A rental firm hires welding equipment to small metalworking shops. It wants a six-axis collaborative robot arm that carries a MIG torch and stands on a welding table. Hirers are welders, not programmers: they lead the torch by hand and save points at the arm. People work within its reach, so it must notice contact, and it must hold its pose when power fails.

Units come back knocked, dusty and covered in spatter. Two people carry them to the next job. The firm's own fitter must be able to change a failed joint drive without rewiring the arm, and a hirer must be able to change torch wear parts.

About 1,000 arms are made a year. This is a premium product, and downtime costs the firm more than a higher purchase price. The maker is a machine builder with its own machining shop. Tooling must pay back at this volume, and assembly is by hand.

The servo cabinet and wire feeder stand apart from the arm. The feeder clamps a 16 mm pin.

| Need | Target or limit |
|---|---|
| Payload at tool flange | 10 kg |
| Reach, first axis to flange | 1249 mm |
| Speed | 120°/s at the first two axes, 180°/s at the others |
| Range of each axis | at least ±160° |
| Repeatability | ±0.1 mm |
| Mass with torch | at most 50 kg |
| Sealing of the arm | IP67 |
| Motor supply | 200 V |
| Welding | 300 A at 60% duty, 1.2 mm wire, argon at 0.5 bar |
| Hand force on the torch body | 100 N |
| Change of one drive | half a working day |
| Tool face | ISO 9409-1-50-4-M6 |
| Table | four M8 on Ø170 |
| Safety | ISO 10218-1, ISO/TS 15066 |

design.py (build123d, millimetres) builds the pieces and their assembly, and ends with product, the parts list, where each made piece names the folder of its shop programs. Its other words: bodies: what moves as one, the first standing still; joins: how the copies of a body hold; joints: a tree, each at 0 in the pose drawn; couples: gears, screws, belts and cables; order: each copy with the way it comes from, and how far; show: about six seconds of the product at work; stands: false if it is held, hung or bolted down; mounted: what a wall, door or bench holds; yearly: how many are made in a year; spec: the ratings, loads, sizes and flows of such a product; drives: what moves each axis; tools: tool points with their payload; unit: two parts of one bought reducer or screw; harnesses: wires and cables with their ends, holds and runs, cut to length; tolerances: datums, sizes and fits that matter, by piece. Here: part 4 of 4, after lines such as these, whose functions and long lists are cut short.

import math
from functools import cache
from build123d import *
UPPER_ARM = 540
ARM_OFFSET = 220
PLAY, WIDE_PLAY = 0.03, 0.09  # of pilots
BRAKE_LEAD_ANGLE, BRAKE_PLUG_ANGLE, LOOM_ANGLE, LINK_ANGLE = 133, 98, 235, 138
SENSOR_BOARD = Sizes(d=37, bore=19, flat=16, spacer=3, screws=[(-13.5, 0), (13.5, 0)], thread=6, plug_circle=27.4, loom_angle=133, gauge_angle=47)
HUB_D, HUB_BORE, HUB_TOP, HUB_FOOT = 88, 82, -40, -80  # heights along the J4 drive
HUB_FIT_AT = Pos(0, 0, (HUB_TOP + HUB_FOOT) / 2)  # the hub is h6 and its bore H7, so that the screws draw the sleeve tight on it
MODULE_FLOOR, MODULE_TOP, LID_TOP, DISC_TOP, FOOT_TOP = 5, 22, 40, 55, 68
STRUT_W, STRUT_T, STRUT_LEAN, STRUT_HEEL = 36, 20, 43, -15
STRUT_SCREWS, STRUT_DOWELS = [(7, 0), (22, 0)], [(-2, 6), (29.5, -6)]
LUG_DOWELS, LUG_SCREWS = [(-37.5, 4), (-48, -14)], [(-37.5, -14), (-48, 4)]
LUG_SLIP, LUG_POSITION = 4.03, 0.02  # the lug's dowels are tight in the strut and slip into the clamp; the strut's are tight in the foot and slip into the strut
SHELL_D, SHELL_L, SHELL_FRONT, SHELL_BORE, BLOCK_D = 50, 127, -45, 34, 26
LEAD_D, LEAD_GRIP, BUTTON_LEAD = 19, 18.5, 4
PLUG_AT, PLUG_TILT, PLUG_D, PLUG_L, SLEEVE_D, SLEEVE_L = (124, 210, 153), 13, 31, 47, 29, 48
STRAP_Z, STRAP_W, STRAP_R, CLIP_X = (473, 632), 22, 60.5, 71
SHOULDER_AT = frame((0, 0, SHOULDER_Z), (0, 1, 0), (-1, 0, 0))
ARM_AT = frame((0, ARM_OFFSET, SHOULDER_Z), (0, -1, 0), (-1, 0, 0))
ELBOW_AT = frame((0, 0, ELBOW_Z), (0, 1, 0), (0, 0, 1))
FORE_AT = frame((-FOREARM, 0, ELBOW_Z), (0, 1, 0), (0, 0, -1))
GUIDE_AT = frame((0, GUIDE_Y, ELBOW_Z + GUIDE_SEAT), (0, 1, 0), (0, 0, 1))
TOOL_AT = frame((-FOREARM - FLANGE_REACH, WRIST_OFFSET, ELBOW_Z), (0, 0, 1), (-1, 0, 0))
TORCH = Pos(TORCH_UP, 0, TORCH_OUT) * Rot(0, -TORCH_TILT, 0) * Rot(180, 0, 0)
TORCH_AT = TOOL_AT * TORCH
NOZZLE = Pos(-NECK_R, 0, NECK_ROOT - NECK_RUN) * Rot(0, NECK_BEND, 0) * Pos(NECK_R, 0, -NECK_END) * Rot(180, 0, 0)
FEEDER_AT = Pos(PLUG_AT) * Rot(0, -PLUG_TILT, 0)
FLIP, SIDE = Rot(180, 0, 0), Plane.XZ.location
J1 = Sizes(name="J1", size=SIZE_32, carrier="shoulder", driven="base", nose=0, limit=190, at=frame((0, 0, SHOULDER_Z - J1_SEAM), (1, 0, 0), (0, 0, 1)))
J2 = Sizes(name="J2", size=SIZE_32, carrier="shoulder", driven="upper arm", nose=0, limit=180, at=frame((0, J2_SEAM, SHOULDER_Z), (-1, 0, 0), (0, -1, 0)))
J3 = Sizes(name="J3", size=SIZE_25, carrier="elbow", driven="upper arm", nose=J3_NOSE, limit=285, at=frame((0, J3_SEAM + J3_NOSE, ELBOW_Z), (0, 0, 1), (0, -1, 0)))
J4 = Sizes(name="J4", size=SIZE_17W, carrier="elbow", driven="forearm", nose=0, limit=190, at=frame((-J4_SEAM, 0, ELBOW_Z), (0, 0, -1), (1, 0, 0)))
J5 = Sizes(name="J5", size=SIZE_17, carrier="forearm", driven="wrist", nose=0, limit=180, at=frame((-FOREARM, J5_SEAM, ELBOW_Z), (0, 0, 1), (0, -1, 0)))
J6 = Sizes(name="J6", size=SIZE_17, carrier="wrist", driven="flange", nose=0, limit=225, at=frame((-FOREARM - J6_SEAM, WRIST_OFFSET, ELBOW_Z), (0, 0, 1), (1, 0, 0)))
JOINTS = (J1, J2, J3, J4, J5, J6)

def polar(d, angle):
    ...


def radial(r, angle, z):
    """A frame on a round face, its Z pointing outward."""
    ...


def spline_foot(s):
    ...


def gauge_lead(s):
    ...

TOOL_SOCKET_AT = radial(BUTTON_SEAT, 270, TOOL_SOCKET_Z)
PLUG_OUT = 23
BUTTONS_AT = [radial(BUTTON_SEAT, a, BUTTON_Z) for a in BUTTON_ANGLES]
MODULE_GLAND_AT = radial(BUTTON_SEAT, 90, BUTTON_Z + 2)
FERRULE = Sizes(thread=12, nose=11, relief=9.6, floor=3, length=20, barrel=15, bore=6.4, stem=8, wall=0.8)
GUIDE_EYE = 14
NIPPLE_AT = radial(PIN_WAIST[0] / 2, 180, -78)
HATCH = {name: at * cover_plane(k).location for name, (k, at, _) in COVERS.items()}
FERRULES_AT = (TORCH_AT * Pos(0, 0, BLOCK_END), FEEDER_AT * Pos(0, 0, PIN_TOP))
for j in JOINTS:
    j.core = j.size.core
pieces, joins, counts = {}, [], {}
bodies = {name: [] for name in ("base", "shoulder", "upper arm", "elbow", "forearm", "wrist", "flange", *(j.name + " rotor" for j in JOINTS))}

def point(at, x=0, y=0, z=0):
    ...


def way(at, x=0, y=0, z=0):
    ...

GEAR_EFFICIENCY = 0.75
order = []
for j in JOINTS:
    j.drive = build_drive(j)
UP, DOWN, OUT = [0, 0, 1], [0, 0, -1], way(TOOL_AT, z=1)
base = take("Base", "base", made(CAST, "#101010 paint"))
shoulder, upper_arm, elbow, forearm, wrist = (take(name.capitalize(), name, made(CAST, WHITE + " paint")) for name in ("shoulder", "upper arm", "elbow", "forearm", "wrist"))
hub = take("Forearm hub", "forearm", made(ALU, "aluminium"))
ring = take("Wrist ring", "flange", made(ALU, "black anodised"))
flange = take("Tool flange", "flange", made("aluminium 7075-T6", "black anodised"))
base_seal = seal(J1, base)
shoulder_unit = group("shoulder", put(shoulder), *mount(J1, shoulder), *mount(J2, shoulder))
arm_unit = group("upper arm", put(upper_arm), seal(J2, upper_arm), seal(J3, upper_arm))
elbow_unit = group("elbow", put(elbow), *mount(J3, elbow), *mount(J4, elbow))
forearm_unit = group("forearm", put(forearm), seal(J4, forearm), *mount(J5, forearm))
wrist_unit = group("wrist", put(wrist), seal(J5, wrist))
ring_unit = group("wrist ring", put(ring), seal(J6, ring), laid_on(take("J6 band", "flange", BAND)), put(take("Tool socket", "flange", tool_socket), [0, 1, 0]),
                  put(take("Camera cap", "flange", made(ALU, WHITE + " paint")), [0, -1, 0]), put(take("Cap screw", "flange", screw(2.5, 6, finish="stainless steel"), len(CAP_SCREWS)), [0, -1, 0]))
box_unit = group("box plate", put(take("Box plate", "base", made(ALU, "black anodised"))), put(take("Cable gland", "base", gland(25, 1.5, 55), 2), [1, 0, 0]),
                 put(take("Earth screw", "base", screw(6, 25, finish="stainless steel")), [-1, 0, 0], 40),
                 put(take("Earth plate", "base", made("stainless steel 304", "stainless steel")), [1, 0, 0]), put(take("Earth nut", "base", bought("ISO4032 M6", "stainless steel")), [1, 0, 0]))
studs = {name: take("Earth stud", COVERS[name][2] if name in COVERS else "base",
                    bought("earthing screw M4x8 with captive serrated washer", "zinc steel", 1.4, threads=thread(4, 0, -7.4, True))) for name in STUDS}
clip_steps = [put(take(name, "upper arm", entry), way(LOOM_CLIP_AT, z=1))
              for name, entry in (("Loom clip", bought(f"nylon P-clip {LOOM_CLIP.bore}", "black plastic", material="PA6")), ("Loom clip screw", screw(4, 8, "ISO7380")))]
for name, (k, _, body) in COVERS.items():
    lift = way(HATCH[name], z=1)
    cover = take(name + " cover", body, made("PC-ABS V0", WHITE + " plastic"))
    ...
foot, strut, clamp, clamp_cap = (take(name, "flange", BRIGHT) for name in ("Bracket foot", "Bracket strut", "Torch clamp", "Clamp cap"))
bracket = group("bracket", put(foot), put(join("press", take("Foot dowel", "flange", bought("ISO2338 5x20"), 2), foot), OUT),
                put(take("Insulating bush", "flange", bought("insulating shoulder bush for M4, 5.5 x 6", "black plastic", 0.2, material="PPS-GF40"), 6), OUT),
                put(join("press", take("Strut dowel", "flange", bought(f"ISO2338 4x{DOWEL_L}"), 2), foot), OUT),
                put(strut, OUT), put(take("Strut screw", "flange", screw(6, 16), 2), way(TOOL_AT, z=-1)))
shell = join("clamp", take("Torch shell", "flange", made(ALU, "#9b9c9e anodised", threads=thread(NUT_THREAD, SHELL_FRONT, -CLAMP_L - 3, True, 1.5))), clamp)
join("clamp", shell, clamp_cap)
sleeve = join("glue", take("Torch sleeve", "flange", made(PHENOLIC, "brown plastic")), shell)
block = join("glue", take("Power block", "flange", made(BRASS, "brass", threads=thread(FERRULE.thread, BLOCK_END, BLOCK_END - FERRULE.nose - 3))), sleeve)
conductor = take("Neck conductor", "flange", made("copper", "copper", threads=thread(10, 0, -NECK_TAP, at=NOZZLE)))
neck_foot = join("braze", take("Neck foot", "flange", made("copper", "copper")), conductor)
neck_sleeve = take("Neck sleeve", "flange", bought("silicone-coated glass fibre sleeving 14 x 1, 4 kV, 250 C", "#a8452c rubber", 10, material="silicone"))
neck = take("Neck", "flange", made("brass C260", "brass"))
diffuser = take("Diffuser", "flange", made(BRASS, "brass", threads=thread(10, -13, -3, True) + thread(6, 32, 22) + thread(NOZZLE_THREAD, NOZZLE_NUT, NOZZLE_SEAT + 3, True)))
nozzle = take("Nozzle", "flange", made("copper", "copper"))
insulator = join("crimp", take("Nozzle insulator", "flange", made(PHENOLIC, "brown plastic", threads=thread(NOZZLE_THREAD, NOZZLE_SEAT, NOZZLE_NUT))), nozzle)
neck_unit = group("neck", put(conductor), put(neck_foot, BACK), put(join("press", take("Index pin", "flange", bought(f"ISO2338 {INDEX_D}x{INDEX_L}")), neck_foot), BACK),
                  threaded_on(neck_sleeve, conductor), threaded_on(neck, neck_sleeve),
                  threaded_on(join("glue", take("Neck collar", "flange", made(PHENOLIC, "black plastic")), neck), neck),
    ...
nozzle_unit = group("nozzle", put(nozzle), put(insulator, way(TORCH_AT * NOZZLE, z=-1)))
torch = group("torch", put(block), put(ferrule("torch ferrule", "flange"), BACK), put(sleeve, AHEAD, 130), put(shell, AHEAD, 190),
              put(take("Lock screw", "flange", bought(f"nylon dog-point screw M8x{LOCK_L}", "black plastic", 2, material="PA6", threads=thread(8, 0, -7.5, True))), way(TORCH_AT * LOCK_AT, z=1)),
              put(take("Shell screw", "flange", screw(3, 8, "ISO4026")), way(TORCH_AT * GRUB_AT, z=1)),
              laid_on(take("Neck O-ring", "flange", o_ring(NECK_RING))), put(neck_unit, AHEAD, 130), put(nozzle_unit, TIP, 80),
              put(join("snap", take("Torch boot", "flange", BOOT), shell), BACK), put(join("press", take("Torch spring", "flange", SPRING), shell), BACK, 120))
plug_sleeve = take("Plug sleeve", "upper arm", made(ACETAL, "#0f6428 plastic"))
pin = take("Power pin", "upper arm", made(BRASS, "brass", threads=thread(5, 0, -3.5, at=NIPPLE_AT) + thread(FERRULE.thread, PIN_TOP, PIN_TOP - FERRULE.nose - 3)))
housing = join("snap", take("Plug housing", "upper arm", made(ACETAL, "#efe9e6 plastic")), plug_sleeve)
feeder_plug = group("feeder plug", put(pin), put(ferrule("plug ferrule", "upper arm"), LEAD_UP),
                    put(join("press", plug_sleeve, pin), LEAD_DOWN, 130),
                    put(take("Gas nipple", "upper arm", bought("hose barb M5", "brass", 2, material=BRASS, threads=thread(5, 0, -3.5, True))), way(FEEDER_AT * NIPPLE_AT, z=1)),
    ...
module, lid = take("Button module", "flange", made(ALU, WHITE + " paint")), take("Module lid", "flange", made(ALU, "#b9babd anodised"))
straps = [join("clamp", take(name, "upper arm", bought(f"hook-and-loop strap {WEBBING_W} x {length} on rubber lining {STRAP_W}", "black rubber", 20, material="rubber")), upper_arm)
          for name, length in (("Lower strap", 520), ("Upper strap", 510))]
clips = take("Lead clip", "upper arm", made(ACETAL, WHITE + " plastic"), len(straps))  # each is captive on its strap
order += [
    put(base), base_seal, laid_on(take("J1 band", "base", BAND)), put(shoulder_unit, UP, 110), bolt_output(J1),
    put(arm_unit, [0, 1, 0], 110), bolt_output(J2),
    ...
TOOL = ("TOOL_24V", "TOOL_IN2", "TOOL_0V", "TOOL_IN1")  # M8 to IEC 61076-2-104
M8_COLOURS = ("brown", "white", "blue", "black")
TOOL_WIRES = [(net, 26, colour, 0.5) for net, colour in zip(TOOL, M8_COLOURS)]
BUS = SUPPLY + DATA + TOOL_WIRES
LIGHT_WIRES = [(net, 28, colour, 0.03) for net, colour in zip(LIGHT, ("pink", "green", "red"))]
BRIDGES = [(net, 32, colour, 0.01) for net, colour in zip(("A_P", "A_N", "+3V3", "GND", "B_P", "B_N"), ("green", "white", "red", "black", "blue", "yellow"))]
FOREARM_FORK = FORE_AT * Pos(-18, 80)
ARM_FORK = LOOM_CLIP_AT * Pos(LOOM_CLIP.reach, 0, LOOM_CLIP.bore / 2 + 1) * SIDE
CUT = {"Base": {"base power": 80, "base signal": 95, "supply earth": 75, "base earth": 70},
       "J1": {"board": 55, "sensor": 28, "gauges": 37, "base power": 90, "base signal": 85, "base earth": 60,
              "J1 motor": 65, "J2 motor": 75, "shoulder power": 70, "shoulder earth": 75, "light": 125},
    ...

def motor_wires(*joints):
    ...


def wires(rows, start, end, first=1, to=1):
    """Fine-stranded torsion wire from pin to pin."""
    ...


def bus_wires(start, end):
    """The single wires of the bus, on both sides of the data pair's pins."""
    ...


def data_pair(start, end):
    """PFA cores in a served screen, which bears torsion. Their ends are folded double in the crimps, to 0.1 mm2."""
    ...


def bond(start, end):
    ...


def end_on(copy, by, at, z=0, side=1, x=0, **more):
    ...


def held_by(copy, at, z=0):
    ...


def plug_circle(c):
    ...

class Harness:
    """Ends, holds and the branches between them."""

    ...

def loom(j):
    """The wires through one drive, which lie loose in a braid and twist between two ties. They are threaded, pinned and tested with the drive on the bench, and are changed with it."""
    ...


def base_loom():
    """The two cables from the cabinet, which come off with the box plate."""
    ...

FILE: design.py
def arm_looms():
    """Each drive's loom ends in plugs and ring lugs on both sides, under the covers."""
    one, two, three, four, five, six = looms = [loom(j) for j in JOINTS]

    one.half("front", "base power", 1, "Base", [-6, -2, 16], [-26, -18, 15])
    one.half("front", "base signal", 1, "Base", [-6, 4, 16], [-26, 18, 14])
    one.earth("front", "Base", [8, 14, 22], [17, 29, 30])
    one.motor("rear", J1)
    one.motor("rear", J2)
    one.half("rear", "shoulder power", -1, "J2", point(SHOULDER_AT, -10, 10, 4), point(SHOULDER_AT, -30, 4, 13))
    one.earth("rear", "Shoulder", point(SHOULDER_AT, -8, 10, -20), turn=25)
    one.branch("rear", "light", {"board": "Light board-1", "ref": "J1"}, *(point(HATCH["Shoulder"], *p) for p in ((12, 25, 12), (25, 10, 28), (5, 0, 36))), later=False)
    one.wires += (wires(motor_wires(J1), "base power", "J1 motor") + wires(motor_wires(J2), "base power", "J2 motor", 5) + wires(motor_wires(*JOINTS[2:]), "base power", "shoulder power", 9)
                  + wires(LIGHT_WIRES, "base signal", "light", len(BUS) + 1) + bond("base earth", "shoulder earth"))
    one.bus("base signal", "board")

    two.half("rear", "shoulder power", 1, "J1", point(SHOULDER_AT, 10, -10, 4), point(SHOULDER_AT, 4, -30, 13))
    two.earth("rear", "Shoulder", point(SHOULDER_AT, 10, -8, -20), layer=1, turn=-25)
    two.earth("front", "Arm foot")
    two.holds["fork"] = {**held_by("Loom clip-1", ARM_FORK), "after": "Loom clip screw-1"}
    two.runs.append({"via": ["front", two.cut["fork"], point(ARM_AT, -12, 30), point(ARM_AT, 0, UPPER_ARM / 2), point(ARM_AT, -22, UPPER_ARM - 110, -8), "fork"], "cover": "braid"})
    two.half("fork", "arm power", -1, "J3")
    two.half("fork", "arm signal", -1, "J3")
    two.wires += wires(motor_wires(*JOINTS[2:]), "shoulder power", "arm power") + bond("shoulder earth", "arm foot earth")
    two.bus("board", "arm signal")

    three.half("front", "arm power", 1, "J2", point(ARM_AT, -8, UPPER_ARM + 5, 26))
    three.half("front", "arm signal", 1, "J2", point(ARM_AT, -24, UPPER_ARM - 10, 28))
    three.earth("front", "Arm head")
    three.motor("rear", J3)
    three.motor("rear", J4)
    three.half("rear", "elbow power", -1, "J4", point(ELBOW_AT, 10, -10, 4), point(ELBOW_AT, 4, -30, 12))
    three.earth("rear", "Elbow", turn=-25)
    three.wires += (wires(motor_wires(J3), "arm power", "J3 motor") + wires(motor_wires(J4), "arm power", "J4 motor", 5) + wires(motor_wires(J5, J6), "arm power", "elbow power", 9)
                    + bond("arm head earth", "elbow earth"))
    three.bus("arm signal", "board")

    four.half("rear", "elbow power", 1, "J3", point(ELBOW_AT, -10, 10, 4), point(ELBOW_AT, -30, 4, 12))
    four.earth("rear", "Elbow", layer=1, turn=25)
    four.holds["fork"] = {"at": point(FOREARM_FORK), "along": way(FOREARM_FORK, -0.2, -1)}
    four.runs.append({"via": ["front", four.cut["fork"], point(FORE_AT, -5, 200), "fork"], "cover": "braid"})
    four.motor("fork", J5)
    four.board("fork", J5, own=False)
    four.half("fork", "forearm power", -1, "J5")
    four.earth("fork", "Forearm", turn=-25)
    four.wires += wires(motor_wires(J5), "elbow power", "J5 motor") + wires(motor_wires(J6), "elbow power", "forearm power", 5) + bond("elbow earth", "forearm earth")
    four.bus("board", "link")

    five.half("rear", "forearm power", 1, "J4")
    five.earth("rear", "Forearm", point(FORE_AT, -28, -6, 10), layer=1, turn=25)
    five.motor("front", J6)
    five.board("front", J6, own=False)
    five.earth("front", "Wrist")
    five.wires += wires(motor_wires(J6), "forearm power", "J6 motor") + bond("forearm earth", "wrist earth")
    five.bus("board", "link")

    six.half("front", "tool", -1, "Tool socket", point(J6.at, -6, 6, -66))
    six.wires += wires(TOOL_WIRES, "board", "tool", len(BUS) - len(TOOL) + 1)
    socket = Harness("Tool socket", "Tool socket-1")
    socket.ends["socket"] = end_on("Tool socket-1", "lead", J6.at * TOOL_SOCKET_AT, -9, -1, pitch=1.4)
    socket.half("socket", "tool", 1, "J6")
    socket.wires += wires(TOOL_WIRES, "tool", "socket")
    return [h.entry for h in (*looms, socket)]


def board_link(a, b, length):
    """The bus between two joint boards in one knuckle."""
    over = [point(j.at, *polar(plug_circle(j.core), LINK_ANGLE), j.size.bridge + 14) for j in (a, b)]
    return {"name": f"{a.name} to {b.name} link", "after": "Box screw-1", "ends": {j.name: {"board": j.board[0], "ref": "J3", "keyed": "either way round"} for j in (a, b)},
            "runs": [[a.name, length, *over, b.name]], "wires": bus_wires(a.name, b.name), "cables": [data_pair(a.name, b.name)]}


def gauge_harness(j):
    s = j.size
    return {"name": j.name + " gauge lead", "after": j.sensor_board[0],
            "ends": {"gauges": end_on(j.gauge[0], "lead", j.at * Pos(0, 0, s.hub_face) * gauge_lead(s) * Rot(0, 0, 90), pitch=0.8), "plug": {"board": j.sensor_board[0], "ref": "J2"}},
            "runs": [["gauges", CUT[j.name]["gauges"], point(j.at, 3, -SENSOR_BOARD.flat, s.sensor_board - 13), "plug"]], "wires": wires(BRIDGES, "gauges", "plug")}


def brake_harness(j):
    c, z = j.core, j.size.back + 3
    return {"name": j.name + " brake lead", "after": j.board[0],
            "ends": {"coil": end_on(j.brake[0], "lead", j.at * radial(c.brake_d / 2, BRAKE_LEAD_ANGLE, z), pitch=1.2), "plug": {"board": j.board[0], "ref": "J2"}},
            "runs": [["coil", c.brake_lead, point(j.at, *polar(c.brake_d + 10, BRAKE_PLUG_ANGLE + 14), z), "plug"]],
            "wires": wires([("BRAKE_24V", 26, "red", c.brake_amps), ("BRAKE", 26, "blue", c.brake_amps)], "plug", "coil")}


def button_harness():
    plug, gland_at = J6.at * TOOL_SOCKET_AT, TOOL_AT * MODULE_GLAND_AT
    ends = {"plug": {"on": "Tool socket-1", "drawn": "Tool plug-1", "by": "M8 4", "at": point(plug, 9, 0, PLUG_OUT), "out": way(plug, z=1), "exit": way(plug, x=1)},
            "strip": {"by": "strip", "body": "flange", "at": point(gland_at, z=-12), "along": way(gland_at, z=-1)},
            **{f"button {k + 1}": end_on(f"Teach button-{k + 1}", "solder", TOOL_AT * at, -13, -1, pitch=2.5) for k, at in enumerate(BUTTONS_AT)}}
    return {"name": "Button lead", "after": "Tool plug-1", "ends": ends, "holds": {"gland": held_by("Module gland-1", gland_at, 3)},
            "runs": [["plug", 48, "gland", 15, "strip"], ["strip", 55, "button 1"], ["strip", 45, "button 2"]],
            "cables": [{"kind": "4x0.25 PUR cable", "d": BUTTON_LEAD, "from": "plug", "to": "strip",
                        "cores": [[net, str(k + 1), str(k + 1), colour, 0.05] for k, (net, colour) in enumerate(zip(TOOL, M8_COLOURS))]}],
            "wires": [[TOOL[k], f"strip.{k + 1}", f"button {button}.{leg + 1}", "AWG24 " + M8_COLOURS[k], 0.03]
                      for button, used in ((1, (0, 3, 2)), (2, (0, 1, 2))) for leg, k in enumerate(used)]}


# Free length and way of each stretch of the torch lead
# Over the arm it has 540 of slack, which bows out beside the forearm, so that it follows elbow and wrist through their ranges
LEAD_OVER_ARM = [1350, [-550, 170, 1090], [-510, 260, 1060], [-410, 470, 1050], [-390, 570, 1070], [-240, 460, 1020], [-60, 170, 880]]
# Above the upper clip it turns in on its least radius of three diameters
LEAD_BEHIND_ELBOW = [345, [60, 152, 865], [105, 152, 850], [132, 155, 800], [130, 158, 740], [112, 165, 695], [85, 185, 682], [72, 212, 672]]


def torch_harness():
    """One lead for 300 A at 60% duty: 70 mm2 of copper, laid up for torsion, in a silicone jacket."""
    # Its gas hose, with the liner in it, lies inside the copper and goes over the ferrules' stems; only the copper is listed
    # Guide, boots, springs and plug housing are threaded on before its ends are crimped
    return {"name": "Torch lead",
            "ends": {name: end_on(stem, "ferrule", at, FERRULE.length, x=1, after=stem) for name, stem, at in zip(("torch", "feeder"), ("Ferrule stem-1", "Ferrule stem-2"), FERRULES_AT)},
            "holds": {"torch boot": held_by("Torch boot-1", TORCH_AT, SHELL_L + 20),
                      "guide": held_by("Lead guide-1", GUIDE_AT * Pos(0, 0, GUIDE_EYE) * SIDE),
                      **{f"clip {k + 1}": held_by(clips[k], Pos(CLIP_X, ARM_OFFSET, z)) for k, z in enumerate(STRAP_Z)},
                      "plug boot": held_by("Plug boot-1", FEEDER_AT, PLUG_L + 25)},
            "runs": [["torch", 72, "torch boot", *LEAD_OVER_ARM, "guide", *LEAD_BEHIND_ELBOW, "clip 2", STRAP_Z[1] - STRAP_Z[0], "clip 1",
                      255, [85, 219, 365], "plug boot", 30, "feeder"]],
            "cables": [{"kind": "1x70 silicone torsion robot cable", "d": LEAD_D, "from": "feeder", "to": "torch", "cores": [["WELD", "1", "1", "black", 232]]}]}


harnesses = [base_loom(), *arm_looms(), board_link(J1, J2, 75), board_link(J3, J4, 70), *map(gauge_harness, JOINTS), *map(brake_harness, JOINTS), button_harness(), torch_harness()]

CHAIN = list(bodies)[:7]
AXES = {J1: [0, 0, 1], J2: [0, -1, 0], J3: [0, 1, 0], J4: [1, 0, 0], J5: [0, 1, 0], J6: [1, 0, 0]}
# Before J3 or J5 swings far, the wrist turns the torch aside: this keeps it off the floor and the arm's head, and its lead slack
TORCH_CLEAR = {J3: {"after": {"J4": 90, "J5": 90}}, J5: {"after": {"J4": 90}}}
WELD_PROGRAM = [((113, 19, -6, 7, 0, 14), 1.1, False), ((107, 17, -10, 9, 2, 10), 0.5, True), ((101, 15, -13, 7, 5, 9), 0.5, True),
                ((96, 15, -14, 5, 8, 7), 0.5, True), ((5, -20, 10, -30, 25, -20), 0.9, False), ((-87, 15, -8, 3, 1, 32), 0.9, False),
                ((-89, 14, -20, -4, 22, 3), 0.6, True), ((-94, 17, -3, -5, -3, -30), 0.6, True), ((0, 0, 0, 0, 0, 0), 0.9, False)]

product = {
    "name": "Collaborative welding robot arm",
    "yearly": 1000,
    "pieces": pieces,
    "bodies": bodies,
    "joins": joins,
    # The torch lead follows each axis through its range. Where several turn far at once, the controller keeps it from winding round the arm
    "joints": [{"name": j.name, "type": "hinge", "on": CHAIN[n], "moves": CHAIN[n + 1], "at": point(j.at, z=(j.size.gear_face + spline_foot(j.size)) / 2),
                "axis": AXES[j], "range": [-j.limit, j.limit], **TORCH_CLEAR.get(j, {})} for n, j in enumerate(JOINTS)]
    + [{"name": j.name + " rotor", "type": "hinge", "on": j.carrier, "moves": j.name + " rotor", "at": point(j.at, z=j.size.iron), "axis": AXES[j]} for j in JOINTS],
    "couples": [{"follows": j.name + " rotor", "drive": j.name, "ratio": j.size.ratio * (-1 if j.carrier == CHAIN[n] else 1), "between": j.wave + j.flexspline, "unit": True}
                for n, j in enumerate(JOINTS)],
    "drives": [{"joint": j.name, "by": j.stator + j.rotor, "speed": j.size.speed, "brake": True,
                **{word: min(limit, round(torque * j.size.ratio * GEAR_EFFICIENCY)) for word, torque, limit in zip(("rated", "peak"), j.size.motor, j.size.gear)}} for j in JOINTS],
    "tools": [{"on": "Tool flange-1", "at": point(TOOL_AT), "payload_kg": 10}],
    "tolerances": {**{name: {"features": [{"at": point(at, x, y), "d": d, "size": "H7", "position": LUG_POSITION} for d, at, dowels in holes for x, y in dowels]}
                      for name, *holes in (("Bracket strut", (4, TORCH * SIDE, LUG_DOWELS), (LUG_SLIP, Pos(0, 0, FOOT_TOP + 2), STRUT_DOWELS)),
                                           ("Torch clamp", (LUG_SLIP, SIDE * Pos(0, 0, -STRUT_T), LUG_DOWELS)),
                                           ("Bracket foot", (4, Pos(0, 0, FOOT_TOP - 2), STRUT_DOWELS)))},
                   "Forearm": {"features": [{"at": point(FORE_AT.inverse() * J4.at * HUB_FIT_AT), "d": HUB_D, "size": "H7"}]},
                   "Forearm hub": {"features": [{"at": point(HUB_FIT_AT, (HUB_D - PLAY) / 2), "size": "h6"}]}},
    "harnesses": harnesses,
    "order": order,
    "show": [{"move": {j.name: angle for j, angle in zip(JOINTS, angles)}, "seconds": seconds, "steady": welding} for angles, seconds, welding in WELD_PROGRAM],
    "stands": False,
    "mounted": ["Base-1"],
    # 40 kg for the arm, and an estimate of 3.7 kg for button module, bracket, torch and plug. IP67 holds for the arm alone
    "spec": {"grams": 43700, "ip": 67, "volts": 200, "loads": [{"on": "Tool flange-1", "newtons": 98, "way": DOWN, "at": point(TOOL_AT)}],
             "flows": [{"of": "argon", "bar": 0.5, "in": point(FEEDER_AT * NIPPLE_AT, z=8), "out": point(FERRULES_AT[1], 2.75, 0, FERRULE.length - 2)},
                       {"of": "argon", "bar": 0.5, "in": point(FERRULES_AT[0], 2.75, 0, FERRULE.length - 2), "out": point(TORCH_AT * NOZZLE, 5, 0, 64)}],
             "mates": [["Tool flange-1", "PCD 50"], ["Base-1", "PCD 170"]]},
}
